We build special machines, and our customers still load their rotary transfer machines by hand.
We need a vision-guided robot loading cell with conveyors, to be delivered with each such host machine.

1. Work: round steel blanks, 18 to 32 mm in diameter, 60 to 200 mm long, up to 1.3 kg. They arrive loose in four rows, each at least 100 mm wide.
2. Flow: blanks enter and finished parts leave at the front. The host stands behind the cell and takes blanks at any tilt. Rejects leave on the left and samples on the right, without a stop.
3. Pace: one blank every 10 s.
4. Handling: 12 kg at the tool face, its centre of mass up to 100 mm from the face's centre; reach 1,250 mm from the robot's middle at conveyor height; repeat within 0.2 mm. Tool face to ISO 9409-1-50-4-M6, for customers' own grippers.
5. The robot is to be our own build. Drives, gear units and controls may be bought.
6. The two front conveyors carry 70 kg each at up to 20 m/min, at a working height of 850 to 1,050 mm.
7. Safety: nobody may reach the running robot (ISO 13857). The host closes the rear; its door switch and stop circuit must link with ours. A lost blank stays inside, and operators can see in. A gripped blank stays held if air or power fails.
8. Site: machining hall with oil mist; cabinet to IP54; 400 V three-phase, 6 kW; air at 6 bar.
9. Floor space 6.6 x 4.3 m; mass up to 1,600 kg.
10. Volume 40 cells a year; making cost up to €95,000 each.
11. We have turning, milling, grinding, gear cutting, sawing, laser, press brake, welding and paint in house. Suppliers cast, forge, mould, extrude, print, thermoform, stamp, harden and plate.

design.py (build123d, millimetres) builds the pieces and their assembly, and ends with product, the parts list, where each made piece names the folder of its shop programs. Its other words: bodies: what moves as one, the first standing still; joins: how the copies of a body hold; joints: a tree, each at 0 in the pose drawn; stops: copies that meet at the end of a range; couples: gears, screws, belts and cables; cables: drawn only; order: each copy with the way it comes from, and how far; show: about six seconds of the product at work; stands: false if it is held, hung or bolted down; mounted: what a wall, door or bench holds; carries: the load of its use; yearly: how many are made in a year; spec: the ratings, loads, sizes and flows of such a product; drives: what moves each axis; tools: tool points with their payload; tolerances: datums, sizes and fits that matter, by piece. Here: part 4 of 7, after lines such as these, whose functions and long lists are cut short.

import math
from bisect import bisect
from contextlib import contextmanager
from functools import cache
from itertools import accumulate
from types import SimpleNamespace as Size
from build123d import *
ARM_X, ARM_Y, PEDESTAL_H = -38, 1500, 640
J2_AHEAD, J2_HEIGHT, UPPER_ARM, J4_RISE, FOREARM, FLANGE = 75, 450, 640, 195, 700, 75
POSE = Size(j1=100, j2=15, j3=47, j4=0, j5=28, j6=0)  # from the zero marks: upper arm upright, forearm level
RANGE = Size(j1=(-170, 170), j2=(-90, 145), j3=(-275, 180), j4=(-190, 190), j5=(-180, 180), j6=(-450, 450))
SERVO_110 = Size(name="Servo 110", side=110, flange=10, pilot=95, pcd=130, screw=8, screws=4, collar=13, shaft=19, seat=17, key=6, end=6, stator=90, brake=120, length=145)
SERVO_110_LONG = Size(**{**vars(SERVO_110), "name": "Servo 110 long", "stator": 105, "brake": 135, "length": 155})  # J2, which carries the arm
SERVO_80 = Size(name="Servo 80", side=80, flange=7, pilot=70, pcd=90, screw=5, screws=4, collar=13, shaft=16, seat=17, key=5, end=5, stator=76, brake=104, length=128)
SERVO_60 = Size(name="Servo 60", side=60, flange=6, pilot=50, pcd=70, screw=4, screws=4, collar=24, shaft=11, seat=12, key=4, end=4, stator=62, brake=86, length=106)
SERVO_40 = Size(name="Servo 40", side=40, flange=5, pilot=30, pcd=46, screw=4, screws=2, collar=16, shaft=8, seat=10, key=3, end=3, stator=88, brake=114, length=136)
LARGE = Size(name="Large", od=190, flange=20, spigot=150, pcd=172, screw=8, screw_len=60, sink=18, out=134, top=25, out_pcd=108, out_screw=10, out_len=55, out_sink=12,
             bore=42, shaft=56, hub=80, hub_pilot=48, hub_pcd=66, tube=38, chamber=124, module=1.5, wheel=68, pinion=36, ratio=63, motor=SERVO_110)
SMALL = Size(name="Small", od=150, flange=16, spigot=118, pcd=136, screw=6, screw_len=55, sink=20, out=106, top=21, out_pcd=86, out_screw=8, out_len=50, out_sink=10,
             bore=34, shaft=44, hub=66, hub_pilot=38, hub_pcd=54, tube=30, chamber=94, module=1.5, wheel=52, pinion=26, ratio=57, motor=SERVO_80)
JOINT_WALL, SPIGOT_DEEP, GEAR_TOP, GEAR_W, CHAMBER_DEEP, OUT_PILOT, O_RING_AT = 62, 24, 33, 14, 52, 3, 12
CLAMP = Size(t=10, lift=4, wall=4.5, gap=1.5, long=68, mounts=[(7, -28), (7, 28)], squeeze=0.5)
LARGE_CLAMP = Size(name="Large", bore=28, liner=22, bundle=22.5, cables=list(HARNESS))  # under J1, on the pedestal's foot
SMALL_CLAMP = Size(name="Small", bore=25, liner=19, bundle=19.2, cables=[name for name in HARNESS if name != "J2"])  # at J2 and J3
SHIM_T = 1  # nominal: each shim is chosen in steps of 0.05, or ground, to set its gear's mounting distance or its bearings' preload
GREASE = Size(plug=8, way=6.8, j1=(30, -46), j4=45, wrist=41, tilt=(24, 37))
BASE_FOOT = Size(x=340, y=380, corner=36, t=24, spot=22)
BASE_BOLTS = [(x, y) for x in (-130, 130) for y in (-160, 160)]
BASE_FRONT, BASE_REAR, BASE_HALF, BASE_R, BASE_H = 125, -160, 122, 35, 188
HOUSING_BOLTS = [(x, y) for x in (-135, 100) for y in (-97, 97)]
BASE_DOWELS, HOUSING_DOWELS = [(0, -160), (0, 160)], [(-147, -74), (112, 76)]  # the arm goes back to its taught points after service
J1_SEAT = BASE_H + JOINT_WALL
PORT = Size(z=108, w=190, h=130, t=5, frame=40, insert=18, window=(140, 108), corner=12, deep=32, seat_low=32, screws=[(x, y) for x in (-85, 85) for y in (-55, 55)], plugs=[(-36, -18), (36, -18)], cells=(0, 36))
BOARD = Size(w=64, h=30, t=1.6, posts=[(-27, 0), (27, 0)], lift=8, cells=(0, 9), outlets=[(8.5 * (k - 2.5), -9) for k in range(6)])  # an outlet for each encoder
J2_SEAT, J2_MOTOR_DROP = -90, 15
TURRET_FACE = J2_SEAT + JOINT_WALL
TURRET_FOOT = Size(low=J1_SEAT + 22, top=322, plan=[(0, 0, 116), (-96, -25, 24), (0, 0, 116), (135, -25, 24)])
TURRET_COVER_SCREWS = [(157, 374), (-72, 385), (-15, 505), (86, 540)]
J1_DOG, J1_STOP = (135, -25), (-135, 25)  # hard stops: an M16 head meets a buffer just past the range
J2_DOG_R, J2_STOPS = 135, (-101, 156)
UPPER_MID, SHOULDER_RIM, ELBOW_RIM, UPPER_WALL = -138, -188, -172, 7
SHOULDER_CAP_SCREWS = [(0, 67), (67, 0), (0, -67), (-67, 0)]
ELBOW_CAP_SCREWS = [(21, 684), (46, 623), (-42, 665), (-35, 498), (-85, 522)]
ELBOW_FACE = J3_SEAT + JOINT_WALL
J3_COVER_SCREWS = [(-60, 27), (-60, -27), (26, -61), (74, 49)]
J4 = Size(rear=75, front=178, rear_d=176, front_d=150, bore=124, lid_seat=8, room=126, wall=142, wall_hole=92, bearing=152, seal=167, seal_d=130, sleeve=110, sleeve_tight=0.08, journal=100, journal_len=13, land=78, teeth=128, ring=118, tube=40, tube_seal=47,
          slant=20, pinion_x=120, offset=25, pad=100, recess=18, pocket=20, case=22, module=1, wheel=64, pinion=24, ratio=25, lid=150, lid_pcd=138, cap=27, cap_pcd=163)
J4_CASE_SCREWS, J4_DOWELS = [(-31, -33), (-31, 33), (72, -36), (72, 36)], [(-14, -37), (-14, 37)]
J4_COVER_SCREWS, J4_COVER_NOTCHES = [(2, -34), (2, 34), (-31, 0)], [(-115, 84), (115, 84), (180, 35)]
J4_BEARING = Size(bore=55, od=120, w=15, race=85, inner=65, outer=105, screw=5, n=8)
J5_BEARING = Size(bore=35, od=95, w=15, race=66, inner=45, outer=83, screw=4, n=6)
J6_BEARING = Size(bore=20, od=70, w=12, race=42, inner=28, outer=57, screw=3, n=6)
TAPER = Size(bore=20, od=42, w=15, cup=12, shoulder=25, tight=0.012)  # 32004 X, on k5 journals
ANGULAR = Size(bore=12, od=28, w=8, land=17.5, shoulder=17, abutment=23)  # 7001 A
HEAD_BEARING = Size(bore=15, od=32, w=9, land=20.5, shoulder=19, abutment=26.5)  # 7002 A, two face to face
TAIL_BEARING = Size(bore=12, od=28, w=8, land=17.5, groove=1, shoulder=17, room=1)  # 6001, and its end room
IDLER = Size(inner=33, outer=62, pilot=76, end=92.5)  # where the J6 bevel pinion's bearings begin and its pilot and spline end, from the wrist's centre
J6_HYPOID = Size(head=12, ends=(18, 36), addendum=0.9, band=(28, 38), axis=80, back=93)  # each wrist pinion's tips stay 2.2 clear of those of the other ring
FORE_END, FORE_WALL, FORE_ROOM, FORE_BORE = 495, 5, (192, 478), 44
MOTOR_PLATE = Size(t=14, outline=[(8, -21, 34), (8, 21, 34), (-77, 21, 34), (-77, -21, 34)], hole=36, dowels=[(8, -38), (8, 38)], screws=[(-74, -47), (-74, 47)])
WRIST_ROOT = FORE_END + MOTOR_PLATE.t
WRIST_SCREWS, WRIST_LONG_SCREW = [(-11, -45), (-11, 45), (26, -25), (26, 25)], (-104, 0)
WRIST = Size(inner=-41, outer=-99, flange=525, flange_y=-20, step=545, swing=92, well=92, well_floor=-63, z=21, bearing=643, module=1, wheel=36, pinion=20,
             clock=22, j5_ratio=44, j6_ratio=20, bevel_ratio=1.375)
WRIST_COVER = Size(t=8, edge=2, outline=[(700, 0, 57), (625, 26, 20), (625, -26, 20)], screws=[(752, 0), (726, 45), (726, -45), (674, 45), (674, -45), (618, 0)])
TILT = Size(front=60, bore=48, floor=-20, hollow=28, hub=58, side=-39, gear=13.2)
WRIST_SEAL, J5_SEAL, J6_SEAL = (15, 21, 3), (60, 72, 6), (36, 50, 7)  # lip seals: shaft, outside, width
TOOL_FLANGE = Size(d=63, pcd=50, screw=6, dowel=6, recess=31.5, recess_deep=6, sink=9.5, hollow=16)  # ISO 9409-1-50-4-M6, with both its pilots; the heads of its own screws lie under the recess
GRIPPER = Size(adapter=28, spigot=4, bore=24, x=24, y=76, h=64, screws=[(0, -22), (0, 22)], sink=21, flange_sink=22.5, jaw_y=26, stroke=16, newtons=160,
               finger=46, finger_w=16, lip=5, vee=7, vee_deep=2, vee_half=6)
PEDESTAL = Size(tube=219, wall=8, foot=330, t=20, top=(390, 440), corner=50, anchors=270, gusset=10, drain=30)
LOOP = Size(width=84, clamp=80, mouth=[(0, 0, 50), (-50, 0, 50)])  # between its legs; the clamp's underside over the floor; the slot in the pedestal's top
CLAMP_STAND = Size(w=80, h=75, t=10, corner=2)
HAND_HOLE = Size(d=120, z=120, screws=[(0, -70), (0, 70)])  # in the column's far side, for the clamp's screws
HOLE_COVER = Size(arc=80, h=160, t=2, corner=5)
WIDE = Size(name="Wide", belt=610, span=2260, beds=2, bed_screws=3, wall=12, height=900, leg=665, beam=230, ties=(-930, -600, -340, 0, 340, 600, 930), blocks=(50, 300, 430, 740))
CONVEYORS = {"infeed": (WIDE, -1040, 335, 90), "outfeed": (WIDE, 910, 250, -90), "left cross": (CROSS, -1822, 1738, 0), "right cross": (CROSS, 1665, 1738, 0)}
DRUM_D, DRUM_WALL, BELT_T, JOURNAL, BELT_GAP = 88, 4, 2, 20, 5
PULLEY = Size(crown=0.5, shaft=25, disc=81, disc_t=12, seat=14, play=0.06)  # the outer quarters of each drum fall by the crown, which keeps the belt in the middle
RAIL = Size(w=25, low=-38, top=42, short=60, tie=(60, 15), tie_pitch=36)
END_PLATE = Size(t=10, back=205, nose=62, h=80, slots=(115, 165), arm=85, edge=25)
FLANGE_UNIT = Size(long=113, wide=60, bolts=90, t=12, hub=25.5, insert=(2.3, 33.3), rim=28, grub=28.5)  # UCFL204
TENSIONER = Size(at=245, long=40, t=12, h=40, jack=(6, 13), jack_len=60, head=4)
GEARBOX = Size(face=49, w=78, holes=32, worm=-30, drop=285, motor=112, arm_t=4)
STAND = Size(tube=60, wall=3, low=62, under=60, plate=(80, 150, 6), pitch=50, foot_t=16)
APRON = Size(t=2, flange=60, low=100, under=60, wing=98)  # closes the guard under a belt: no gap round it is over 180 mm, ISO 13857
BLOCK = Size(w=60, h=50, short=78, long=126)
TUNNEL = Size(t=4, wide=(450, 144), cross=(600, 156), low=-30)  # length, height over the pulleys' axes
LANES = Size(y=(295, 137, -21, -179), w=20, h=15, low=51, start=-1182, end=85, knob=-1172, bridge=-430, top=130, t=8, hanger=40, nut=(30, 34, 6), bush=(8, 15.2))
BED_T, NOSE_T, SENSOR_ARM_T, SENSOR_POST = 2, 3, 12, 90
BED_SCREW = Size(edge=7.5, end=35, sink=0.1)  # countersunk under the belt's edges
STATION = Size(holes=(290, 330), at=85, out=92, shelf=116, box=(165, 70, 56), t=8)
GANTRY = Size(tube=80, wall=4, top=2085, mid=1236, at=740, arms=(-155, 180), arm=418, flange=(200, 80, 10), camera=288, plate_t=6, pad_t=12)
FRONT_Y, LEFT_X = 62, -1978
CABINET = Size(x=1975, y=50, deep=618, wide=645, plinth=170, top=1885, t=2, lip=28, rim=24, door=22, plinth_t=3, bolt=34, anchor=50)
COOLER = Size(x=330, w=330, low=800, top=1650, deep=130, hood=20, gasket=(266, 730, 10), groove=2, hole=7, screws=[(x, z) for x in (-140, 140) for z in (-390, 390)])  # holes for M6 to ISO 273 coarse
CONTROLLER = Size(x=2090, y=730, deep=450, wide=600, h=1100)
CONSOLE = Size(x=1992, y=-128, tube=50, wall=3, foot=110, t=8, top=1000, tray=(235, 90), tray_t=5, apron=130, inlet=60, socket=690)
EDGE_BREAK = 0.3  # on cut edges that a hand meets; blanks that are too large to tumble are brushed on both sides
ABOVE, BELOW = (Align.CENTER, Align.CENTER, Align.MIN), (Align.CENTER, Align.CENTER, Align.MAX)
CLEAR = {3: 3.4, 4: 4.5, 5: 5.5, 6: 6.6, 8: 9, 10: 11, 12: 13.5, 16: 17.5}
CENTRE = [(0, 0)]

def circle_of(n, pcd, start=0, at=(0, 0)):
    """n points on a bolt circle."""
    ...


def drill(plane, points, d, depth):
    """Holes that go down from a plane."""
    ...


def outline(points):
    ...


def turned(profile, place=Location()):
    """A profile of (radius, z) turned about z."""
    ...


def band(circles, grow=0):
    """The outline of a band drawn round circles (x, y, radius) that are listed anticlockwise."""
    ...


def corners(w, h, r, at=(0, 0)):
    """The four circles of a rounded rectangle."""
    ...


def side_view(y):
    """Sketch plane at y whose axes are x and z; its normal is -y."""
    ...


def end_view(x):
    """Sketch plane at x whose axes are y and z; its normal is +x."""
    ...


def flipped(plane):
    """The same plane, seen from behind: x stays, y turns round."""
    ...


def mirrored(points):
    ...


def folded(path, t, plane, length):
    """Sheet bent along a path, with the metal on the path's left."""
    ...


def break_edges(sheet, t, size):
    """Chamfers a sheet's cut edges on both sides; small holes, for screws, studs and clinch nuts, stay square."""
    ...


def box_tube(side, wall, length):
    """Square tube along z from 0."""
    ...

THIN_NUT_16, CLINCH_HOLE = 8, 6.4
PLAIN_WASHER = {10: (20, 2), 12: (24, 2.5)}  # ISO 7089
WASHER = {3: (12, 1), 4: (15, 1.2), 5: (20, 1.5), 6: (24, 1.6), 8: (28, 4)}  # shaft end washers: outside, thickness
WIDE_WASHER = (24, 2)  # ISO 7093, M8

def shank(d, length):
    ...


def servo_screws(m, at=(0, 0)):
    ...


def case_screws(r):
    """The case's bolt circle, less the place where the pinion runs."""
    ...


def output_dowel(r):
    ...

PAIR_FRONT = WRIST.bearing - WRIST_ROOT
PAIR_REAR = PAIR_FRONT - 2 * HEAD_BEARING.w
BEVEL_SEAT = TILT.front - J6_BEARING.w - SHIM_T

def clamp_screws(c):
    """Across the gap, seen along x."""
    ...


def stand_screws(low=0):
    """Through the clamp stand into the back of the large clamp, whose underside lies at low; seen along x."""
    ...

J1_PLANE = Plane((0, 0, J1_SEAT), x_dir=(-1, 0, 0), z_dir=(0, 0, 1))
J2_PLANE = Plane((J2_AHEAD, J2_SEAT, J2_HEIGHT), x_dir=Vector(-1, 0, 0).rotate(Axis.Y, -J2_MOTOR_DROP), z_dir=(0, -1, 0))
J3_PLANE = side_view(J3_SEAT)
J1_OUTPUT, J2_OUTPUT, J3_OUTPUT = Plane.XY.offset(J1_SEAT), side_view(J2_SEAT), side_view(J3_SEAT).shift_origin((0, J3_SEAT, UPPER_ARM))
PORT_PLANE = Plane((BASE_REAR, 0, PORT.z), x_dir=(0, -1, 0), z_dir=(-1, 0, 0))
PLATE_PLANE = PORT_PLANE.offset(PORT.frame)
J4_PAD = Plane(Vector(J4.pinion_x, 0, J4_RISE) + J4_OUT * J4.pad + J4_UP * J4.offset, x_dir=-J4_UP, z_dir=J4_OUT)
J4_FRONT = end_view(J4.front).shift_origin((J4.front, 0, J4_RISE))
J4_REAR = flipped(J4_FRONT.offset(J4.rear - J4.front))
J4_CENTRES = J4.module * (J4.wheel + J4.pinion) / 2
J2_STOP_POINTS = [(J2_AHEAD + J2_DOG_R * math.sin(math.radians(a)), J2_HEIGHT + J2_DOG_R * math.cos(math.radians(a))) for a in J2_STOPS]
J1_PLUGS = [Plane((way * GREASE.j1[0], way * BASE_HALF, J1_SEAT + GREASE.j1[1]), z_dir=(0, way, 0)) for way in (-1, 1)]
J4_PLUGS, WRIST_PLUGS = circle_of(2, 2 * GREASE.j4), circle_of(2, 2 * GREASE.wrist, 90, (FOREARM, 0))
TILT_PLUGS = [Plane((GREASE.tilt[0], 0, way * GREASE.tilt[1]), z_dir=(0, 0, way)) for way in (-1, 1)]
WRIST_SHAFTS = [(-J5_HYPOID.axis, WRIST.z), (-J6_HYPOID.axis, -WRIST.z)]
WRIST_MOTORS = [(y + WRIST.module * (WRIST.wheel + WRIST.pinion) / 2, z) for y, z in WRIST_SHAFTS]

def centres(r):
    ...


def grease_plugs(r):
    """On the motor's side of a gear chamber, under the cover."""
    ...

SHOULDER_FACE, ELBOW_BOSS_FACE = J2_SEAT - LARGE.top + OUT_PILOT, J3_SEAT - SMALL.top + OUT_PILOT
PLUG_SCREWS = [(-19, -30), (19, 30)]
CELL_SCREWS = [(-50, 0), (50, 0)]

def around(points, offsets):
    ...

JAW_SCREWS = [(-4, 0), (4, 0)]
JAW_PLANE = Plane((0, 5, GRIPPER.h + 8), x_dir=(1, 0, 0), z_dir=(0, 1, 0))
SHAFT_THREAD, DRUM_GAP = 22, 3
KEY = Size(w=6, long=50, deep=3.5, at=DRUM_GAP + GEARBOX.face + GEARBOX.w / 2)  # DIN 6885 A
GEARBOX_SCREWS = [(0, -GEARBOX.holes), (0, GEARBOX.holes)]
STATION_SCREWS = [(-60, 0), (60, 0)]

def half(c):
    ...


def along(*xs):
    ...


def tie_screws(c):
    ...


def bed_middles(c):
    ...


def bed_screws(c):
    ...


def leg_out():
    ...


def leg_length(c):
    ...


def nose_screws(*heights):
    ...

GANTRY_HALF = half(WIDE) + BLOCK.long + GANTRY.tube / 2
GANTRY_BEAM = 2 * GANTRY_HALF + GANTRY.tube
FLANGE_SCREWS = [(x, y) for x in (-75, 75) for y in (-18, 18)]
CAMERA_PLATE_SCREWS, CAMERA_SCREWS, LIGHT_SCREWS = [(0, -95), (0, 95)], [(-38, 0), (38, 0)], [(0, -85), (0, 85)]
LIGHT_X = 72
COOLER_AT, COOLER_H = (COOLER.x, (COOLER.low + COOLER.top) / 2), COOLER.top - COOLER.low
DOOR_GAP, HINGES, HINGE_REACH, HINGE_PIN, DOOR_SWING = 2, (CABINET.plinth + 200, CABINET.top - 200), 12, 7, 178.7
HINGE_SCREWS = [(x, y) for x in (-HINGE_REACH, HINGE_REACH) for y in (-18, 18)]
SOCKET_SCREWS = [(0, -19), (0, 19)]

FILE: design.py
def make_cooler():
    w, deep = COOLER.w / 2, COOLER.deep
    with BuildPart() as part:
        extrude(side_view(0) * outline([(-w, 0), (w, 0), (w, deep), (w - 22, deep), (w - 30, deep - 22), (30 - w, deep - 22), (22 - w, deep), (-w, deep)]), COOLER_H / 2, both=True)
        drill(flipped(Plane.XY), COOLER.screws, 6, 14)
        extrude(cooler_seam(1), COOLER.groove, dir=(0, 0, 1), mode=Mode.SUBTRACT)
        hood = corners(COOLER.w, COOLER_H, 3)
        extrude(Plane.XY.offset(COOLER.hood) * (band(hood, 2) - band(hood, -2)), 3, mode=Mode.SUBTRACT)  # seam between chassis and hood
        with Locations(Plane((0, COOLER_H / 2, deep / 2), z_dir=(0, 1, 0))):  # cap of the lifting thread
            Cylinder(12, 3, align=ABOVE)
        with Locations(*(Plane((way * w, -40, deep - 40), z_dir=(way, 0, 0)) for way in (-1, 1))):  # screws of the hood
            Cylinder(5, 3, align=ABOVE)
    return part.part


def cooler_seam(play=0):
    """A frame round the two air openings."""
    w, h, wide = COOLER.gasket
    return band(corners(w, h, 12), play) - band(corners(w, h, 12), -wide - play)


def make_cooler_gasket():
    """Drawn as free: the wall squeezes it from 3 mm to 2."""
    with BuildPart() as part:
        extrude(Plane.XY.offset(COOLER.groove) * cooler_seam(), 3, dir=(0, 0, -1))
    return part.part


def make_cooler_grille():
    with BuildPart() as part:
        Box(COOLER.w - 62, COOLER_H - 10, 8, align=ABOVE)
        with GridLocations(20, 0, 14, 1):
            Box(5, COOLER_H - 10, 22, align=ABOVE)
        with Locations((0, -20)):  # display of the thermostat
            Box(45, 90, 23, align=ABOVE)
    return part.part


def make_eye_bolt():
    with BuildPart() as part:
        add(turned(shank(12, 20) + [(15, 0), (15, 8), (9, 14), (0, 14)]))
        with Locations((0, 0, 31)):
            Torus(21, 6, rotation=(90, 0, 0))
    return part.part


def hinge_leaf(side, own, other):
    """A leaf with its own knuckles and room for the other's, each as (middle, length)."""
    with BuildPart() as part:
        with Locations((side * (HINGE_REACH - 1.5), 0)):
            Box(19, 56, 4, align=ABOVE)
        for radius, knuckles, mode in ((5.3, other, Mode.SUBTRACT), (5, own, Mode.ADD)):
            for y, length in knuckles:
                with Locations((0, y, HINGE_PIN)):
                    Cylinder(radius, length, rotation=(90, 0, 0), mode=mode)
        with Locations((0, 0, HINGE_PIN)):
            Cylinder(2.5 if side < 0 else 2.55, 56, rotation=(90, 0, 0), mode=Mode.ADD if side < 0 else Mode.SUBTRACT)
        drill(Plane.XY.offset(4), HINGE_SCREWS, CLEAR[5], 4)
    return part.part


def panel_barrel(head, high, length):
    """The outer half of a lock or switch for a 22 mm hole."""
    add(turned([(0, -high), (head / 2 - 2, -high), (head / 2, 2 - high), (head / 2, 0), (11, 0), (11, length), (0, length)]))
    with Locations((0, 11)):  # key against turning
        Box(3, 3.6, CABINET.t, align=ABOVE)


CAM_AT = CABINET.door + DOOR_GAP + CABINET.t


def make_lock_housing():
    with BuildPart() as part:
        panel_barrel(34, 6, CAM_AT - 0.1)
        Hole(5.05)
    return part.part


def make_lock_wing():
    with BuildPart() as part:
        with Locations((0, 0, -6.1)):
            Box(12, 34, 20, align=BELOW)
            Cylinder(5, CAM_AT + 10.1, align=ABOVE)
        with Locations((0, 0, -26.1)):  # keyway
            Box(2.5, 8, 12, align=ABOVE, mode=Mode.SUBTRACT)
    return part.part


def make_lock_cam():
    with BuildPart() as part:
        extrude(Plane.XY.offset(CAM_AT) * band([(0, 0, 12), (32, 0, 9)]), 4)
        Hole(5)
    return part.part


def make_isolator_handle():
    with BuildPart() as part:
        panel_barrel(66, 16, 18)
        with Locations((0, 0, -16)):
            Box(12, 66, 20, align=BELOW)
    return part.part


def make_isolator():
    with BuildPart() as part:
        extrude(Plane.XY.offset(CABINET.t) * band(corners(64, 72, 5)), 70)
        drill(flipped(Plane.XY), CENTRE, 22, 20)
    return part.part


def make_robot_controller():
    """Its door looks along +x."""
    c = CONTROLLER
    with BuildPart() as part:
        with Locations((c.deep / 2, c.wide / 2, 0)):
            Box(c.deep - 40, c.wide - 40, 60, align=ABOVE)
        with Locations((0, 0, 60)):
            Box(c.deep, c.wide, c.h - 60, align=(Align.MIN,) * 3)
        with Locations((c.deep, c.wide / 2, c.h / 2 + 30)):
            Box(36, c.wide - 30, c.h - 100)
        with Locations(*((0, c.wide - 160, z) for z in range(700, 1000, 40))):  # louvres
            Box(12, 220, 14, mode=Mode.SUBTRACT)
    return part.part


def make_console_foot():
    c = CONSOLE
    with BuildPart() as part:
        extrude(band(corners(c.foot, c.foot, 5)), c.t)
        drill(Plane.XY.offset(c.t), circle_of(4, 116, 45), 11, c.t)
    return part.part


CONSOLE_POST = CONSOLE.top - CONSOLE.tray_t - CONSOLE.t


def make_console_post():
    with BuildPart() as part:
        box_tube(CONSOLE.tube, CONSOLE.wall, CONSOLE_POST)
        drill(side_view(-CONSOLE.tube / 2), [(0, CONSOLE.socket)], 25, CONSOLE.wall)
        drill(side_view(-CONSOLE.tube / 2), around([(0, CONSOLE.socket)], SOCKET_SCREWS), 3, CONSOLE.wall)
        drill(flipped(side_view(CONSOLE.tube / 2)), [(0, -CONSOLE.inlet)], 25, CONSOLE.wall)
    return part.part


def make_console_tray(edge=EDGE_BREAK):
    """Carries the teach pendant; the origin is on the post's top."""
    (w, deep), c, t = CONSOLE.tray, CONSOLE, CONSOLE.tray_t
    with BuildPart() as part:
        add(folded([(5, t), (5 - deep, t), (5 - deep, t - c.apron)], t, end_view(25 - w / 2), w))
        extrude(band(corners(c.tube + 14, 80, 3, (0, 24))), t)
        drill(side_view(5 - deep), [(-70, -50), (-25, -85)], 16, t)
        break_edges(part, t, edge)
    return part.part

LOCK_NAME = "quarter-turn cabinet lock whose wing handle turns only with its key, with stops and friction brake"


# ================================================================ where each copy stands, and the order in which it is fitted
PLACES, BODIES, JOINS, JOINTS, COUPLES, DRIVES, STOPS, MOUNTED, STEPS = {}, {"cell": []}, [], [], [], [], [], [], [[]]
WORLD = Location()
UP, DOWN = [0, 0, 1], [0, 0, -1]


def point(frame, x=0, y=0, z=0):
    return [round(v, 3) for v in (frame * Pos(x, y, z)).position]


def way(frame, x=0, y=0, z=1):
    return [round(v, 6) for v in ((frame * Pos(x, y, z)).position - frame.position).normalized()]


def place(piece, frame, body="cell"):
    PLACES.setdefault(piece, []).append(frame)
    BODIES.setdefault(body, []).append(name := f"{piece}-{len(PLACES[piece])}")
    return name


def step(names, side, travel, **how):
    STEPS[-1].append({"put": list(names), "from": side, "travel": travel, **how})
    return names


def put(piece, frame, travel=40, side=(0, 0, 1), body="cell"):
    """One copy, which comes from that side of its own frame."""
    return step([place(piece, frame, body)], way(frame, *side), travel)[0]


def put_all(piece, frame, points, travel=40, side=(0, 0, 1), body="cell"):
    return step([place(piece, frame * Pos(*p), body) for p in points], way(frame, *side), travel)


def screws(size, frame, points, body="cell", kind="Screw", travel=None):
    return put_all(f"{kind} M{size}", frame, points, travel or int(size.split("x")[1]) + 10, body=body)


def join(first, others, how):
    JOINS.extend([first, other, how] for other in ([others] if isinstance(others, str) else others))


@contextmanager
def aside(name, side, travel):
    """What is fitted inside this block is built on the bench, then brought in as one."""
    STEPS.append([])
    yield
    steps = STEPS.pop()
    STEPS[-1] += [{"group": name, "steps": steps}, {"put": ["@" + name], "from": side, "travel": travel}]


def hinge(name, on, frame, moves=None, **more):
    JOINTS.append({"name": name, "type": "hinge", "on": on, "moves": moves or name, "at": point(frame), "axis": way(frame), **more})


def flip(frame):
    return frame * Rot(180, 0, 0)


def lifted(frame, z):
    return frame * Pos(0, 0, z)


# ---------------------------------------------------------------- arm
PEDESTAL_AT = Pos(ARM_X, ARM_Y, 0) * Rot(0, 0, 90)
CLAMP_SEAT = lifted(PEDESTAL_AT, PEDESTAL.t) * end_view(LARGE_CLAMP.bore / 2 + CLAMP.wall).location
BASE = lifted(PEDESTAL_AT, PEDESTAL_H)
TURRET = BASE * Rot(0, 0, POSE.j1)
UPPER = TURRET * Pos(J2_AHEAD, 0, J2_HEIGHT) * Rot(0, POSE.j2, 0)
ELBOW = UPPER * Pos(0, 0, UPPER_ARM) * Rot(0, POSE.j3, 0)
FORE = ELBOW * Pos(0, 0, J4_RISE) * Rot(POSE.j4, 0, 0)
HAND = FORE * Pos(FOREARM, 0, 0) * Rot(0, POSE.j5, 0)
TOOL = HAND * Pos(FLANGE, 0, 0) * Rot(0, 90, 0) * Rot(0, 0, POSE.j6)
UNION_STATOR = flip(HAND * end_view(FLANGE + GRIPPER.adapter).location)
MOTORS = {}


def fit_motor(axis, m, frame, pinion_piece, count, on, screw):
    """A servo with its pinion keyed on, put into its seat; the frame's -x points at the wheel that it drives."""
    rotor, spun = f"{axis} motor", frame * Rot(0, 0, 180 / count)
    end = lifted(spun, m.collar + m.seat)
    with aside(rotor, way(frame, z=-1), m.collar + m.seat + 20):
        parts = step([place(f"{m.name} stator", frame, on), place(f"{m.name} rotor", spun, rotor), place(f"{m.name} brake", frame, on), place(f"{m.name} encoder", frame, on)], way(frame), 20)
        gear = put(pinion_piece, lifted(spun, m.collar), body=rotor)
        put(f"End washer M{m.end}", end, body=rotor)
        screws(f"{m.end}x{ {3: 8, 4: 10, 5: 12, 6: 16}[m.end]}", lifted(end, WASHER[m.end][1]), CENTRE, rotor, "Button screw")
    screws(screw, flip(lifted(frame, -m.flange)), mirrored(servo_screws(m)), on)
    hinge(rotor, on, frame)
    MOTORS[axis] = Size(by=parts[:2], pinion=gear, socket=frame * Pos(-0.48 * m.side, 0, -m.brake - 7), on=on)


def fit_reducer(axis, r, seat_, output, housing, link):
    """Reducer and centre gear, bolted from the input side to the link that the output carries."""
    gear, back = f"{axis} centre gear", way(seat_, z=-1)
    join(put(f"{r.name} tube seal", lifted(output, r.top + 0.5), side=(0, 0, -1), body=link[1]), link[0], "press")
    with aside(f"{axis} reducer", back, 60):
        parts = step([place(f"{r.name} reducer case", seat_, housing), place(f"{r.name} reducer output", output, link[1]), place(f"{r.name} reducer input", seat_, gear)], way(seat_), 20)
        fit_dowels("8x20", lifted(output, r.top - 10), output_dowel(r), parts[1], link[1])
    put(f"{r.name} O-ring", lifted(seat_, -O_RING_AT), side=(0, 0, -1), body=housing)
    screws(f"{r.out_screw}x{r.out_len}", flip(lifted(output, r.out_sink - SPIGOT_DEEP)), circle_of(8, r.out_pcd), link[1])
    under = flip(lifted(seat_, -GEAR_TOP))
    wheel = put(f"{r.name} centre gear", under, body=gear)
    screws("5x16", lifted(under, GEAR_W - 6), circle_of(4, r.hub_pcd, 45), gear)
    hinge(gear, housing, seat_)
    COUPLES.append({"follows": gear, "drive": axis, "ratio": r.ratio, "between": [parts[2], parts[1]], "unit": True})
    return wheel


def fit_plugs(frame, spots, on):
    screws(f"{GREASE.plug}x8", frame, spots, on, "Set screw")


def fit_clamp(c, face, on):
    frame = lifted(face, CLAMP.lift)
    put_all("Clamp sleeve", face, CLAMP.mounts, body=on)
    clamp = put(f"{c.name} harness clamp", frame, body=on)
    screws("4x20", lifted(frame, CLAMP.t), CLAMP.mounts, on)
    close_clamp(c, clamp, frame, on)


def close_clamp(c, clamp, frame, on):
    join(clamp, put(f"{c.name} clamp liner", frame, side=(-1, 0, 0), body=on), "clamp")
    put(f"{c.name} clamp cap", frame, side=(-1, 0, 0), body=on)
    screws("4x30", frame * flipped(end_view(-c.bore / 2 - CLAMP.wall)).location, mirrored(clamp_screws(c)), on)


def close_joint(axis, r, seat_, housing, wheel, motor):
    """Case screws, cable tube, harness clamp, grease plugs and motor of a main axis."""
    back, (copy, on) = lifted(seat_, -JOINT_WALL), housing
    screws(f"{r.screw}x{r.screw_len}", flip(lifted(back, r.sink)), case_screws(r), on, travel=r.screw_len + r.sink + 10)
    join(put(f"{r.name} cable tube", back, 110, (0, 0, -1), on), copy, "press")
    if axis != "J1":
        fit_clamp(SMALL_CLAMP, flip(back), on)
    for frame, spots in [(BASE * plane.location, CENTRE) for plane in J1_PLUGS] if axis == "J1" else [(flip(back), grease_plugs(r))]:
        fit_plugs(frame, spots, on)
    fit_motor(axis, motor, back * Pos(centres(r), 0), f"{r.name} pinion", r.pinion, on, f"{motor.screw}x{ {8: 20, 5: 16}[motor.screw]}")
    COUPLES.append({"follows": f"{axis} motor", "drive": f"{axis} centre gear", "ratio": -r.wheel / r.pinion, "between": [MOTORS[axis].pinion, wheel]})


def fit_bearing(size, frame, side, fixed, turning, travel=30):
    """Both rings; fixed is (copy, body)."""
    outer, inner = step([place(f"Bearing {size} outer", frame, fixed[1]), place(f"Bearing {size} inner", frame, turning)], way(frame, z=side), travel)
    join(outer, fixed[0], "press")  # a push fit in an H7 seat, where the pair's preload keeps it
    return inner


def fit_dowels(size, frame, points, copy, body_="cell", side=(0, 0, 1)):
    for dowel in put_all(f"Dowel {size}", frame, points, side=side, body=body_):
        join(dowel, copy, "press")


def fit_roller_bearing(axis, b, frame, inner_frame, fixed, turning, length):
    step([place(f"{axis} bearing outer ring", frame, fixed), place(f"{axis} bearing inner ring", inner_frame, turning)], way(frame), 50)
    screws(f"{b.screw}x{length}", lifted(frame, b.w - b.screw - 0.5), circle_of(b.n, b.outer), fixed, travel=length + 25)


def fit_pedestal():
    p = PEDESTAL
    MOUNTED.append(foot := put("Pedestal foot", PEDESTAL_AT))
    join(put("Clamp stand", CLAMP_SEAT, side=(0, 1, 0)), foot, "weld")
    join(column := put("Pedestal column", lifted(PEDESTAL_AT, p.t), CLAMP_STAND.h + 20), foot, "weld")
    join(top := put("Pedestal top", lifted(BASE, -p.t)), column, "weld")
    fit_dowels("8x20", lifted(BASE, -10), BASE_DOWELS, top)
    for turn in range(45, 360, 90):
        join(put("Pedestal gusset", lifted(BASE, -p.t) * Rot(0, 0, turn) * Pos(p.tube / 2, -p.gusset / 2, 0) * Rot(-90, 0, 0), 120, (1, 0, 0)), [top, column], "weld")


def fit_loop():
    """The clamp is closed on the harness with J1 at its zero mark and the cables untwisted; it goes down the column on their loop, ahead of the arm."""
    frame = lifted(PEDESTAL_AT, LOOP.clamp)
    with aside("harness loop", UP, PEDESTAL_H):
        close_clamp(LARGE_CLAMP, put("Large harness clamp", frame), frame, "cell")


def close_pedestal():
    screws("4x20", lifted(CLAMP_SEAT, CLAMP_STAND.t), stand_screws(LOOP.clamp - PEDESTAL.t), travel=120)
    put("Hand hole cover", cover := lifted(PEDESTAL_AT, HAND_HOLE.z), side=(1, 0, 0))
    screws("5x8", cover * end_view(PEDESTAL.tube / 2 + HOLE_COVER.t).location, HAND_HOLE.screws, kind="Button screw")

def fit_base():
    fit_dowels("8x20", lifted(BASE, BASE_H - 10), HOUSING_DOWELS, put("Base", BASE))
    seat_ = BASE * J1_PLANE.location
    with aside("shoulder", UP, 260):
        turret = put("Turret", TURRET, body="turret")
        screws("16x25", flip(TURRET * Pos(*J1_DOG, TURRET_FOOT.low)), CENTRE, "turret")
        put_all("Stop buffer", TURRET * side_view(J2_SEAT).location, J2_STOP_POINTS, body="turret")
        wheel = fit_reducer("J1", LARGE, seat_, TURRET * J1_OUTPUT.location, "cell", (turret, "turret"))
        housing = put("J1 housing", BASE, 90, (0, 0, -1))
        close_joint("J1", LARGE, seat_, (housing, "cell"), wheel, SERVO_110)
    screws("12x60", lifted(BASE, J1_SEAT - 22), HOUSING_BOLTS, travel=90)
    put_all("Stop buffer", lifted(BASE, J1_SEAT), [J1_STOP])
    put("Connector frame", BASE * PORT_PLANE.location)
    port = BASE * PLATE_PLANE.location
    face, inside = lifted(port, PORT.t), flip(port * Pos(*PORT.cells))
    with aside("connector plate", way(port), 60):
        put("Connector plate", port)
        put_all("Board post", inside, BOARD.posts)
        put("Backup board", lifted(inside, BOARD.lift))
        screws("3x6", lifted(inside, BOARD.lift + BOARD.t), BOARD.posts, kind="Button screw")
        for piece, at in zip(("Main connector", "Wrist connector"), PORT.plugs):
            put(piece, face * Pos(*at))
        put("Cell box", face * Pos(*PORT.cells))
        screws("4x8", lifted(face, 4), around(PORT.plugs, PLUG_SCREWS) + around([PORT.cells], CELL_SCREWS), kind="Button screw")
    screws("5x55", face, PORT.screws)
    return turret


def fit_upper_arm(turret):
    j2, j3 = TURRET * J2_PLANE.location, ELBOW * J3_PLANE.location
    with aside("upper arm", way(j2), 120):
        arm = put("Upper arm", UPPER, body="upper arm")
        screws("16x25", UPPER * flipped(side_view(SHOULDER_FACE)).location, [(0, -J2_DOG_R)], "upper arm")
        wheels = [fit_reducer(axis, r, seat_, UPPER * output.location, housing, (arm, "upper arm"))
                  for axis, r, seat_, output, housing in (("J2", LARGE, j2, J2_OUTPUT, "turret"), ("J3", SMALL, j3, J3_OUTPUT, "elbow"))]
    close_joint("J2", LARGE, j2, (turret, "turret"), wheels[0], SERVO_110_LONG)
    elbow = put("Elbow", ELBOW, 120, (0, 1, 0), "elbow")
    close_joint("J3", SMALL, j3, (elbow, "elbow"), wheels[1], SERVO_80)
    return elbow


def fit_forearm(elbow):
    b, pad, rear = J4_BEARING, ELBOW * J4_PAD.location, ELBOW * J4_REAR.location
    fit_roller_bearing("J4", b, lifted(ELBOW * J4_FRONT.location, J4.bearing - J4.front), FORE * end_view(J4.bearing).location, "elbow", "forearm", 20)
    join(put("J4 seal", lifted(ELBOW * J4_FRONT.location, J4.seal + 1 - J4.front), body="elbow"), elbow, "press")
    with aside("forearm", way(FORE, 1, 0, 0), 60):
        forearm = put("Forearm", FORE, body="forearm")
        join(put("J4 seal sleeve", FORE * end_view(J4.seal + 1).location, side=(0, 0, -1), body="forearm"), forearm, "press")  # shrunk on, with retaining compound
        join(put("J4 tube seal", FORE * end_view(J4.seal + 4.5).location, side=(0, 0, -1), body="forearm"), forearm, "press")
    hub, shaft, low = flip(FORE * end_view(J4.bearing).location), "J4 pinion shaft", flip(lifted(pad, -J4.recess))
    with aside("J4 ring", way(hub), 120):
        ring = put("J4 ring gear", hub, body="forearm")
        put("J4 gear shim", hub, side=(0, 0, -1), body="forearm")
    screws("5x45", lifted(hub, 17), circle_of(b.n, b.inner, 180 / b.n), "forearm", travel=110)
    fit_dowels("5x16", lifted(pad, -8), J4_DOWELS, elbow, "elbow")
    put("Cup shim", lifted(low, TAPER.w), 60, (0, 0, -1), "elbow")  # sets the pinion's depth
    cone = fit_bearing(32004, low, -1, (elbow, "elbow"), shaft, 60)
    join(hypoid := put("J4 hypoid pinion", pad, 90, body=shaft), cone, "press")
    with aside("J4 drive", way(pad), 40):
        case = put("J4 gear case", pad, body="elbow")
        put("Cup shim", lifted(pad, TAPER.w), side=(0, 0, -1), body="elbow")  # sets the preload
        join(hypoid, fit_bearing(32004, pad, -1, (case, "elbow"), shaft), "press")
    screws("5x25", lifted(pad, J4.case - 7), J4_CASE_SCREWS, "elbow")
    fit_motor("J4", SERVO_60, pad * Pos(J4_CENTRES, 0, J4.case) * Rot(180, 0, 0), "J4 pinion", J4.pinion, "elbow", "4x14")
    hinge(shaft, "elbow", flip(pad))
    COUPLES.append({"follows": shaft, "drive": "J4", "ratio": J4.ratio, "between": [hypoid, ring], "unit": True})
    COUPLES.append({"follows": "J4 motor", "drive": shaft, "ratio": -J4.wheel / J4.pinion, "between": [MOTORS["J4"].pinion, hypoid]})
    lid = put("J4 lid", rear, body="elbow")
    screws("4x12", lifted(rear, 4), circle_of(4, J4.lid_pcd, 45), "elbow", "Button screw")
    fit_plugs(lifted(rear, 4), J4_PLUGS, "elbow")
    join(put("J4 cable tube", flip(lifted(rear, 4)), 130, (0, 0, -1), "elbow"), lid, "press")


def fit_wrist_pinion(axis, frame):
    """Sleeve, bearings and nut go on the shaft on the bench; all three outer rings are push fits."""
    shaft, ((y5, z5), (y6, z6)) = f"{axis} pinion shaft", WRIST_SHAFTS
    with aside(shaft, way(frame, z=-1), 210):
        hypoid = put(f"{axis} hypoid pinion", frame, body=shaft)
        put("Bearing sleeve", frame * Rot(0, 0, math.degrees(math.atan2(y6 - y5, z5 - z6))), 190, body="forearm")
        put("Head shim", lifted(frame, PAIR_REAR - SHIM_T), 70, body="forearm")  # ground so that the sleeve stands 0.03 to 0.04 proud of the wrist's root
        for size, z, side in ((7002, PAIR_REAR, 1), (7002, PAIR_REAR + HEAD_BEARING.w, 1), (6001, -TAIL_BEARING.w, -1)):
            _, inner = step([place(f"Bearing {size} outer", lifted(frame, z), "forearm"), place(f"Bearing {size} inner", lifted(frame, z), shaft)], way(frame, z=side), 70)
            join(hypoid, inner, "press")
        put("Shaft nut", lifted(frame, PAIR_FRONT), 50, body=shaft)
    hinge(shaft, "forearm", frame)
    return hypoid


def fit_wrist():
    w, b5, b6 = WRIST, J5_BEARING, J6_BEARING
    root, plate = FORE * end_view(WRIST_ROOT).location, FORE * end_view(FORE_END).location
    outward, ahead = HAND * side_view(0).location * Rot(0, 0, w.clock), HAND * end_view(0).location
    with aside("wrist", way(root), 190):
        case = put("Wrist case", FORE, body="forearm")
        side = FORE * Pos(FOREARM, 0, 0) * side_view(0).location
        fit_roller_bearing("J5", b5, flip(lifted(side, b5.w - w.inner)), flip(lifted(outward, b5.w - w.inner)), "forearm", "hand", 16)
        join(put("J5 seal", flip(lifted(side, -w.well_floor)), 60, (0, 0, -1), "forearm"), case, "press")
        with aside("J5 gear", way(outward), 100):
            ring = put("J5 ring gear", outward, body="hand")
            put("J5 gear shim", lifted(outward, b5.w - w.inner), side=(0, 0, -1), body="hand")
            inner = [fit_bearing(7001, lifted(outward, IDLER.inner), -1, (ring, "hand"), "J6 idler")]
            with aside("J6 bevel pinion", way(outward, z=-1), 80):
                bevel = put("J6 bevel pinion", outward, body="J6 idler")
                put("Shaft shim", lifted(outward, IDLER.inner - SHIM_T), 70, body="J6 idler")
            put("Bearing spacer", lifted(outward, IDLER.inner + ANGULAR.w), 60, body="J6 idler")  # takes the end screw's pull past the balls, and sets their preload
            join(bevel, inner + [fit_bearing(7001, lifted(outward, IDLER.outer), 1, (ring, "hand"), "J6 idler")], "press")
        put_all("Head shim", lifted(root, w.bearing - WRIST_ROOT), WRIST_SHAFTS, 160, (0, 0, -1), "forearm")  # set the pinions' depth
        hypoids = {axis: fit_wrist_pinion(axis, root * Pos(*at)) for axis, at in zip(("J5", "J6"), WRIST_SHAFTS)}
        fit_dowels("5x30", lifted(root, 8 - 30), MOTOR_PLATE.dowels, case, "forearm", (0, 0, -1))  # through the motor plate into the forearm
        put("Motor plate", plate, side=(0, 0, -1), body="forearm")
        screws("4x20", flip(lifted(plate, 4.5)), MOTOR_PLATE.screws, "forearm")
        for axis, at in zip(("J5", "J6"), WRIST_MOTORS):
            fit_motor(axis, SERVO_40, plate * Pos(*at), "Wrist pinion", w.pinion, "forearm", "4x14")
            COUPLES.append({"follows": f"{axis} motor", "drive": f"{axis} pinion shaft", "ratio": -w.wheel / w.pinion, "between": [MOTORS[axis].pinion, hypoids[axis]]})
    screws("5x40", FORE * end_view(w.flange).location, WRIST_SCREWS, "forearm")
    screws("5x60", FORE * end_view(w.step).location, [WRIST_LONG_SCREW], "forearm")
    tilt = put("Tilt housing", HAND, 100, (0, 1, 0), "hand")
    join(put("Wrist cable tube", ahead, 110, body="hand"), tilt, "press")
    screws("4x30", lifted(outward, 62), circle_of(b5.n, b5.inner, 180 / b5.n), "hand", travel=70)
    for plug in TILT_PLUGS:
        fit_plugs(HAND * plug.location, CENTRE, "hand")
    put("Shaft shim", lifted(outward, IDLER.outer + ANGULAR.w), body="J6 idler")
    join(small_ring := put("J6 ring gear", outward, body="J6 idler"), bevel, "press")
    put("End washer M5", lifted(outward, J6_HYPOID.back), body="J6 idler")
    screws("5x12", lifted(outward, J6_HYPOID.back + WASHER[5][1]), CENTRE, "J6 idler", "Button screw")
    put("Wrist cover", cover := FORE * side_view(w.outer).location, body="forearm")
    screws("4x16", lifted(cover, WRIST_COVER.t), WRIST_COVER.screws, "forearm", "Button screw")
    fit_plugs(lifted(cover, WRIST_COVER.t), WRIST_PLUGS, "forearm")
    with aside("J6 gear", way(TOOL), 80):
        crown = put("J6 bevel gear", lifted(TOOL, -FLANGE), body="tool")
        join(put("Wrist tube seal", lifted(TOOL, TILT.gear - FLANGE), side=(0, 0, -1), body="tool"), crown, "press")
    join(put("J6 seal", lifted(ahead, TILT.front - b6.w - J6_SEAL[2] - 1), body="hand"), tilt, "press")
    put("J6 gear shim", lifted(TOOL, BEVEL_SEAT - FLANGE), body="tool")
    fit_roller_bearing("J6", b6, lifted(ahead, TILT.front - b6.w), lifted(TOOL, TILT.front - b6.w - FLANGE), "hand", "tool", 14)
    flange = put("Tool flange", TOOL, body="tool")
    screws("3x25", lifted(TOOL, -TOOL_FLANGE.sink), circle_of(b6.n, b6.inner, 180 / b6.n), "tool")
    hinge("J6 idler", "hand", outward)
    COUPLES.append({"follows": "J5 pinion shaft", "drive": "J5", "ratio": w.j5_ratio, "between": [hypoids["J5"], ring], "unit": True})
    COUPLES.append({"follows": "J6 idler", "drive": "J6", "ratio": w.bevel_ratio, "between": [bevel, crown], "unit": True})
    COUPLES.append({"follows": "J6 pinion shaft", "drive": "J6 idler", "ratio": w.j6_ratio, "between": [hypoids["J6"], small_ring], "unit": True})  # it also turns with J5, which the controller makes up for
    return flange


def fit_gripper(flange):
    g, hand = GRIPPER, lifted(TOOL, GRIPPER.adapter)
    join(put("Dowel 6x12", TOOL * Pos(TOOL_FLANGE.pcd / 2, 0, -6), body="tool"), flange, "press")
    jaws = {name: hand * Rot(0, 0, turn) * Pos(0, g.jaw_y) for name, turn in (("jaw A", 0), ("jaw B", 180))}
    with aside("gripper", way(TOOL), 30):
        parts = step([place("Gripper body", hand, "tool"), *(place("Gripper jaw", frame, name) for name, frame in jaws.items())], way(TOOL), 20)
        step([place("Union rotor", flip(hand), "tool"), place("Union stator", UNION_STATOR, "hand")], way(TOOL, z=-1), 40)
        put("Gripper adapter", TOOL, 60, (0, 0, -1), "tool")
        screws("4x16", flip(lifted(TOOL, g.sink)), g.screws, "tool", travel=50)
        for (name, frame), jaw in zip(jaws.items(), parts[1:]):
            put("Finger", frame, side=(0, 1, 0), body=name)
            screws("3x12", lifted(frame * JAW_PLANE.location, 6), JAW_SCREWS, name, "Button screw")
            JOINTS.append({"name": name, "type": "slide", "on": "tool", "moves": name, "at": point(frame, z=g.h - 8), "axis": way(frame, 0, -1, 0), "range": [0, g.stroke]})
            STOPS.extend({"joint": name, "at": at, "between": [jaw, parts[0]]} for at in (0, g.stroke))
            DRIVES.append({"joint": name, "by": [parts[0], jaw], "rated": g.newtons, "peak": g.newtons, "speed": 100})
    screws("6x14", lifted(TOOL, g.adapter - g.flange_sink), circle_of(4, TOOL_FLANGE.pcd, 45), "tool", travel=50)


def fit_covers():
    pad, rear = ELBOW * J4_PAD.location, ELBOW * J4_REAR.location
    for piece, frame, y, points, body_ in (("Turret cover", TURRET, TURRET_FACE, TURRET_COVER_SCREWS, "turret"), ("J3 cover", ELBOW, ELBOW_FACE, J3_COVER_SCREWS, "elbow")):
        put(piece, frame, 200, (0, 1, 0), body_)
        screws("4x12", frame * flipped(side_view(y + 4)).location, mirrored(points), body_, travel=190)
    for piece, frame, points, body_ in (("J4 motor cover", lifted(pad, J4.case), J4_COVER_SCREWS, "elbow"), ("J4 cap", rear, circle_of(4, J4.cap_pcd, 20), "elbow"),
                                        ("Shoulder cap", UPPER * side_view(SHOULDER_RIM).location, SHOULDER_CAP_SCREWS, "upper arm"),
                                        ("Elbow cap", UPPER * side_view(ELBOW_RIM).location, ELBOW_CAP_SCREWS, "upper arm")):
        put(piece, frame, 130, body=body_)
        screws("4x12", lifted(frame, 4), points, body_, travel=110)
    join(put("J4 bush", lifted(rear, J4.cap), body="elbow"), "J4 cap-1", "snap")


def fit_arm():
    # Torques: motor x ratio x efficiency, 0.85 through a cycloidal stage and 0.6 through a hypoid one
    axes = (("J1", "cell", "turret", TURRET, 480, 1200, 260), ("J2", "turret", "upper arm", UPPER * Rot(-90, 0, 0), 575, 1400, 240), ("J3", "upper arm", "elbow", ELBOW * Rot(-90, 0, 0), 230, 520, 260),
            ("J4", "elbow", "forearm", FORE * Rot(0, 90, 0), 52, 130, 430), ("J5", "forearm", "hand", HAND * Rot(-90, 0, 0), 26, 70, 450), ("J6", "hand", "tool", TOOL, 15, 40, 720))
    for name, on, moves, frame, *_ in axes:
        hinge(name, on, frame, moves, range=[v - getattr(POSE, name.lower()) for v in getattr(RANGE, name.lower())])
    fit_pedestal()
    fit_loop()
    with aside("arm", UP, PEDESTAL_H):
        fit_forearm(fit_upper_arm(fit_base()))
        fit_gripper(fit_wrist())
        fit_covers()
    screws("16x40", lifted(BASE, BASE_FOOT.spot), BASE_BOLTS)
    close_pedestal()
    DRIVES.extend({"joint": name, "by": MOTORS[name].by, "rated": rated, "peak": peak, "speed": speed, "brake": True} for name, *_, rated, peak, speed in axes)
    DRIVES[-1]["with"] = "J5"


# ---------------------------------------------------------------- conveyors
def conveyor_frame(name):
    c, x, y, turn = CONVEYORS[name]
    return Pos(x, y, c.height) * Rot(0, 0, turn)


def flank(name, hand):
    """On a rail's outer face: hand 1 is the motor's side, where x points to the drive end; on the other it points to the tail."""
    return conveyor_frame(name) * Rot(0, 0, 90 - 90 * hand) * side_view(-half(CONVEYORS[name][0])).location


def corner(name, hand, end):
    """On a rail's face at a pulley's axis, with x toward the nose; end 1 is the drive end."""
    return flank(name, hand) * Rot(0, 0, 90 - 90 * hand * end) * Pos(CONVEYORS[name][0].span / 2, 0, 0)


def fit_feet(piece, legs, frames, lugs):
    for leg, frame in zip(legs, frames):
        join(put(piece, frame, side=(0, 0, -1)), leg, "weld")
    step([place("Thin nut M16", lifted(frame, -STAND.foot_t - THIN_NUT_16)) for frame in frames], DOWN, 60)
    MOUNTED.extend(step([place("Levelling foot", lifted(frame, -STAND.low) * Rot(0, 0, lug)) for frame, lug in zip(frames, lugs)], DOWN, 90))


def fit_stand(name):
    c = CONVEYORS[name][0]
    floor, out = lifted(conveyor_frame(name), -c.height), half(c) + leg_out()
    spots = [(x * c.leg, y * out) for y in (-1, 1) for x in (-1, 1)]
    frames = [floor * Pos(*spot, STAND.low) for spot in spots]
    with aside(f"{name} stand", UP, 100):
        legs, beams = step([place(f"{c.name} leg", frame) for frame in frames], UP, 40), []
        for k in (0, 1):
            beams.append(put(f"{c.name} beam", floor * Pos(*spots[2 * k], c.beam) * Rot(0, 90, 0) * Pos(0, 0, STAND.tube / 2), 100, (1, 0, 0)))
            join(beams[k], legs[2 * k:2 * k + 2], "weld")
            join(put(f"{c.name} rung", floor * Pos(*spots[k], c.beam) * Rot(-90, 0, 0) * Pos(0, 0, STAND.tube / 2), 100, (0, 1, 0)), legs[k::2], "weld")
        for leg, (x, y) in zip(legs, spots):
            hand = 1 if y < 0 else -1
            join(put("Stand plate", flank(name, hand) * Pos(hand * x, 0), side=(0, 0, -1)), leg, "weld")
        if name != "right cross":  # it passes through the guard
            guard = floor * Pos((floor.inverse() * Pos(LEFT_X, FRONT_Y)).position.X, 0)
            join(sheet := put(f"{c.name} apron", guard, c.height), beams, "weld")
        if name == "left cross":
            for turn in (0, 180):
                wing = guard * Pos(-APRON.flange / 2, 0, (APRON.low + c.beam - STAND.tube / 2) / 2) * Rot(turn, 0, 0) * Pos(0, half(c) + STAND.plate[2])
                join(put("Apron wing", wing, 120, (0, 1, 0)), sheet, "weld")
        fit_feet("Stand foot plate", legs, frames, (45, 135, -45, -135))
        for plug, leg in zip(step([place("Stand plug", lifted(frame, leg_length(c))) for frame in frames], UP, 30), legs):
            join(plug, leg, "press")


def fit_conveyor(name, belt_piece):
    c, frame, e, u = CONVEYORS[name][0], conveyor_frame(name), END_PLATE, FLANGE_UNIT
    ends, drums = ((1, f"{name} drive"), (-1, f"{name} tail")), {}
    fit_stand(name)
    with aside(name, UP, 200):
        put(f"{c.name} rail", flank(name, 1))
        put_all(f"{c.name} tie", lifted(flank(name, 1), -half(c)), along(*c.ties), side=(0, 0, -1))
        put(f"{c.name} rail", flank(name, -1))
        for hand in (1, -1):
            put_all("Tie screw", lifted(flank(name, hand), -BED_SCREW.sink), tie_screws(c), 50)
        for x in bed_middles(c):
            put(f"{c.name} bed", frame * Pos(x, 0, RAIL.top))
            put_all("Bed screw", frame * Pos(x, 0, RAIL.top + BED_T - BED_SCREW.sink), bed_screws(c), 70)
        for hand in (1, -1):
            for end, body_ in ends:
                at = corner(name, hand, end)
                if hand < 0:
                    with aside(f"{body_} pulley", way(at), 160):
                        middle = lifted(corner(name, 1, end), -half(c))
                        drums[end] = put(f"{c.name} drum", middle, body=body_)
                        discs = [put("Drum disc", lifted(corner(name, side, end), -DRUM_GAP - PULLEY.seat), body=body_) for side in (1, -1)]
                        join(drums[end], discs, "weld")
                        join(put(f"{c.name} {'drive' if end > 0 else 'tail'} shaft", middle, 2 * half(c) + 60, body=body_), discs, "weld")
                put("End plate", at, 70)
                screws("8x30", lifted(at, e.t), along(*(-x for x in e.slots)))
        STEPS[-1].append({"put": [band_ := place(belt_piece, frame)], "in_place": "wound"})  # drawn round both pulleys and hot-spliced there, as each new belt is
        for hand in (1, -1):
            for end, body_ in ends:
                at = corner(name, hand, end)
                insert = lifted(flank(name, hand) * Pos(hand * end * c.span / 2, 0), e.t)
                step([place("Bearing housing", lifted(at, e.t)), place("Bearing insert", insert, body_)], way(at), 140)
                put_all("Washer M10", lifted(at, e.t + u.t), along(-u.bolts / 2, u.bolts / 2), 30)
                screws("10x25", lifted(at, e.t + u.t + PLAIN_WASHER[10][1]), along(-u.bolts / 2, u.bolts / 2))
                screws("6x6", insert * Pos(0, JOURNAL / 2 + 5.99, u.grub) * Rot(-90, 0, 0), CENTRE, body_, "Set screw", 40)
            # The tail's end plates slide through the take-up, are pushed by the jack screws and clamped by their two screws: a setting, listed as fixed
            block = corner(name, hand, -1) * Pos(-TENSIONER.at, 0)
            with aside(f"{name} tensioner {hand}", way(block), 30):
                put("Tensioner", block)
                jack = block * Pos(0, *TENSIONER.jack[::-1]) * Rot(0, 90, 0) * Rot(0, 0, 90)
                with aside(f"{name} jack {hand}", way(jack), TENSIONER.jack_len):
                    put("Jack screw", lifted(jack, TENSIONER.at - e.back - TENSIONER.head))
                    put("Nut M6", lifted(jack, TENSIONER.long / 2), TENSIONER.jack_len, (0, 0, -1))
            screws("8x30", lifted(block, TENSIONER.t), along(-10, 10))
    for hand in (1, -1):
        screws("8x30", lifted(flank(name, hand), STAND.plate[2]), around(along(-c.leg, c.leg), along(-STAND.pitch / 2, STAND.pitch / 2)))
    g, at, drive = GEARBOX, corner(name, 1, 1), ends[0][1]
    box = lifted(at, g.face)
    put("Key", at * Pos(JOURNAL / 2 - KEY.deep, 0, KEY.at - DRUM_GAP), 20, (1, 0, 0), drive)
    with aside(f"{name} gearmotor", way(at), 110):
        motor = step([place("Gearmotor", box), place("Gearmotor shaft", box, drive)], way(at), 20)
        put("Torque arm", lifted(box, -g.arm_t), side=(0, 0, -1))
        screws("6x12", flip(lifted(box, -g.arm_t)), GEARBOX_SCREWS, kind="Button screw")
    put("End washer M8", lifted(box, g.w + 1), body=drive)
    screws("8x20", lifted(box, g.w + 1 + WASHER[8][1]), CENTRE, drive, "Button screw")
    put("Torque sleeve", at * Pos(-e.arm, 0, e.t), 70, (0, 1, 0))
    put("Washer M8", box * Pos(-e.arm, 0), 20)
    screws("8x50", lifted(box, WIDE_WASHER[1]), along(-e.arm))
    for end, body_ in ends:
        hinge(body_, "cell", frame * Pos(end * c.span / 2, 0) * Rot(-90, 0, 0))
    COUPLES.append({"follows": ends[1][1], "drive": drive, "between": [drums[-1], drums[1]], "belt": band_})
    DRIVES.append({"joint": drive, "by": motor, "rated": 24, "peak": 40, "speed": 540})


def fit_arch(name, piece, block, length, xs, screw, t=TUNNEL.t, travel=220):
    for hand in (1, -1):
        put_all(block, flank(name, hand), along(*(hand * x for x in xs)))
    put(piece, conveyor_frame(name) * Pos(sum(xs) / len(xs), 0), travel)
    for hand in (1, -1):
        face, spots = lifted(flank(name, hand), length + t), along(*(hand * x for x in xs))
        put_all("Washer M8", face, spots, 20)
        screws(screw, lifted(face, WIDE_WASHER[1]), spots)


def fit_station(name, hand):
    s, at = STATION, flank(name, hand) * Pos(CONVEYORS[name][0].span / 2 - sum(STATION.holes) / 2, 0)
    box = at * Pos(sum(s.holes) / 2 - s.at, s.shelf + s.t, s.out) * Rot(-90, 0, 0)
    lid = lifted(box, s.box[2])
    with aside(f"{name} station", way(at), 60):
        put("Station bracket", at)
        step([place("Button box", box), place("Start button", lid * Pos(-58, 0)), place("Selector", lid * Pos(-25, 0)), place("Selector", lid * Pos(6, 0)),
              place("Stop collar", lid * Pos(50, 0)), place("Stop button", lid * Pos(50, 0, 2))], UP, 30)
        screws("4x14", flip(lifted(box, -s.t)), STATION_SCREWS)
    screws("8x20", lifted(at, s.t), along(*(sum(s.holes) / 2 - x for x in s.holes)))
    return box


def fit_lanes():
    # Each guide slides across in the slots of rest and bridge, and is clamped by its thumb screw and lever: a setting, listed as fixed
    n, frame = LANES, conveyor_frame("infeed")
    nose = frame * Rot(0, 0, 180) * Pos(WIDE.span / 2 + END_PLATE.nose, 0)
    with aside("lane guides", UP, 220):
        put("Lane rest", nose)
        put_all("Lane guide", lifted(frame, n.low), [(0, y) for y in n.y])
        put_all("Thumb screw", lifted(frame, n.low + n.h), [(n.knob, y) for y in n.y])
        STEPS[-1].append({"put": [place("Lane nut", frame * Pos(n.knob, y, n.low - NOSE_T - n.nut[2])) for y in n.y], "path": [[0, 0, -15], [80 * v for v in way(frame, 1, 0, 0)], [0, 0, -110]]})
        put_all("Lane bush", lifted(frame, n.low), [(n.bridge, y) for y in n.y])
        put_all("Lane hanger", lifted(frame, n.low + n.bush[1]), [(n.bridge, y) for y in n.y])
        screws("6x30", flip(lifted(frame, n.low)), [(n.bridge, -y) for y in n.y], kind="Button screw")
    STEPS[-1][-1] = {"put": ["@lane guides"], "path": [[80 * v for v in way(frame, -1, 0, 0)], [0, 0, 220]]}
    screws("4x12", nose * end_view(NOSE_T).location, nose_screws(-END_PLATE.edge, END_PLATE.edge), kind="Button screw")
    fit_arch("infeed", "Lane bridge", "Short block", BLOCK.short, [n.bridge], "8x100", n.t)
    step([place("Clamping lever", frame * Pos(n.bridge, y, n.top) * Rot(0, 0, -75)) for y in n.y], UP, 40)

def fit_gantry():
    g, floor = GANTRY, lifted(conveyor_frame("infeed") * Pos(GANTRY.at, 0), -WIDE.height) * Rot(0, 0, -90)
    frames = [floor * Rot(0, 0, turn) * Pos(-GANTRY_HALF, 0, STAND.low) for turn in (0, 180)]
    across = lambda z, length: floor * Plane((length / 2, 0, z), x_dir=(0, 1, 0), z_dir=(-1, 0, 0)).location
    pads = [floor * Plane((x, g.tube / 2, g.top - g.tube / 2), x_dir=(-1, 0, 0), z_dir=(0, 1, 0)).location for x in g.arms]
    cameras = []
    with aside("gantry", UP, 1100):
        legs = step([place("Gantry leg", frame) for frame in frames], UP, 40)
        join(put("Gantry rail", across(g.mid, GANTRY_BEAM - 2 * g.tube), 120, (1, 0, 0)), legs, "weld")
        top = floor * Plane((-GANTRY_BEAM / 2, 0, g.top - g.tube / 2), x_dir=(0, 1, 0), z_dir=(1, 0, 0)).location
        join(beam := put("Gantry beam", top, side=(0, 1, 0)), legs, "weld")
        for pad in pads:
            join(put("Arm pad", pad), beam, "weld")
        fit_feet("Gantry foot plate", legs, frames, (90, -90))
        for end in (flip(top), lifted(top, GANTRY_BEAM)):
            join(put("Gantry plug", end), beam, "press")
    for hand in (1, -1):
        put("Long block", flank("infeed", hand) * Pos(hand * g.at, 0), 80, (0, 1, 0))
        screws("8x150", lifted(flank("infeed", hand), BLOCK.long + g.wall), along(hand * g.at), travel=250)
    for k, (x, pad) in enumerate(zip(g.arms, pads), 1):
        root = lifted(pad, g.pad_t)
        plate = floor * Pos(x, g.tube / 2 + g.pad_t + g.flange[2] + g.camera, g.top - g.tube - g.pad_t - g.plate_t)
        with aside(f"camera arm {k}", way(root), 40):
            flange = put("Arm flange", root)
            join(arm := put("Camera arm", lifted(root, g.flange[2])), flange, "weld")
            join(put("Camera pad", lifted(plate, g.plate_t), side=(0, 0, -1)), arm, "weld")
            join(put("Gantry plug", lifted(root, g.flange[2] + g.arm)), arm, "press")
        screws("8x20", lifted(root, g.flange[2]), FLANGE_SCREWS)
        put("Camera plate", plate, side=(0, 0, -1))
        screws("8x16", flip(plate), CAMERA_PLATE_SCREWS)
        put("Camera", flip(plate))
        screws("5x12", flip(lifted(plate, -6)), CAMERA_SCREWS)
        put("Light driver", plate * Pos(LIGHT_X, 0, g.plate_t))
        screws("5x12", plate * Pos(LIGHT_X, 0, g.plate_t + 6), LIGHT_SCREWS)
        cameras.append(plate)
    return cameras
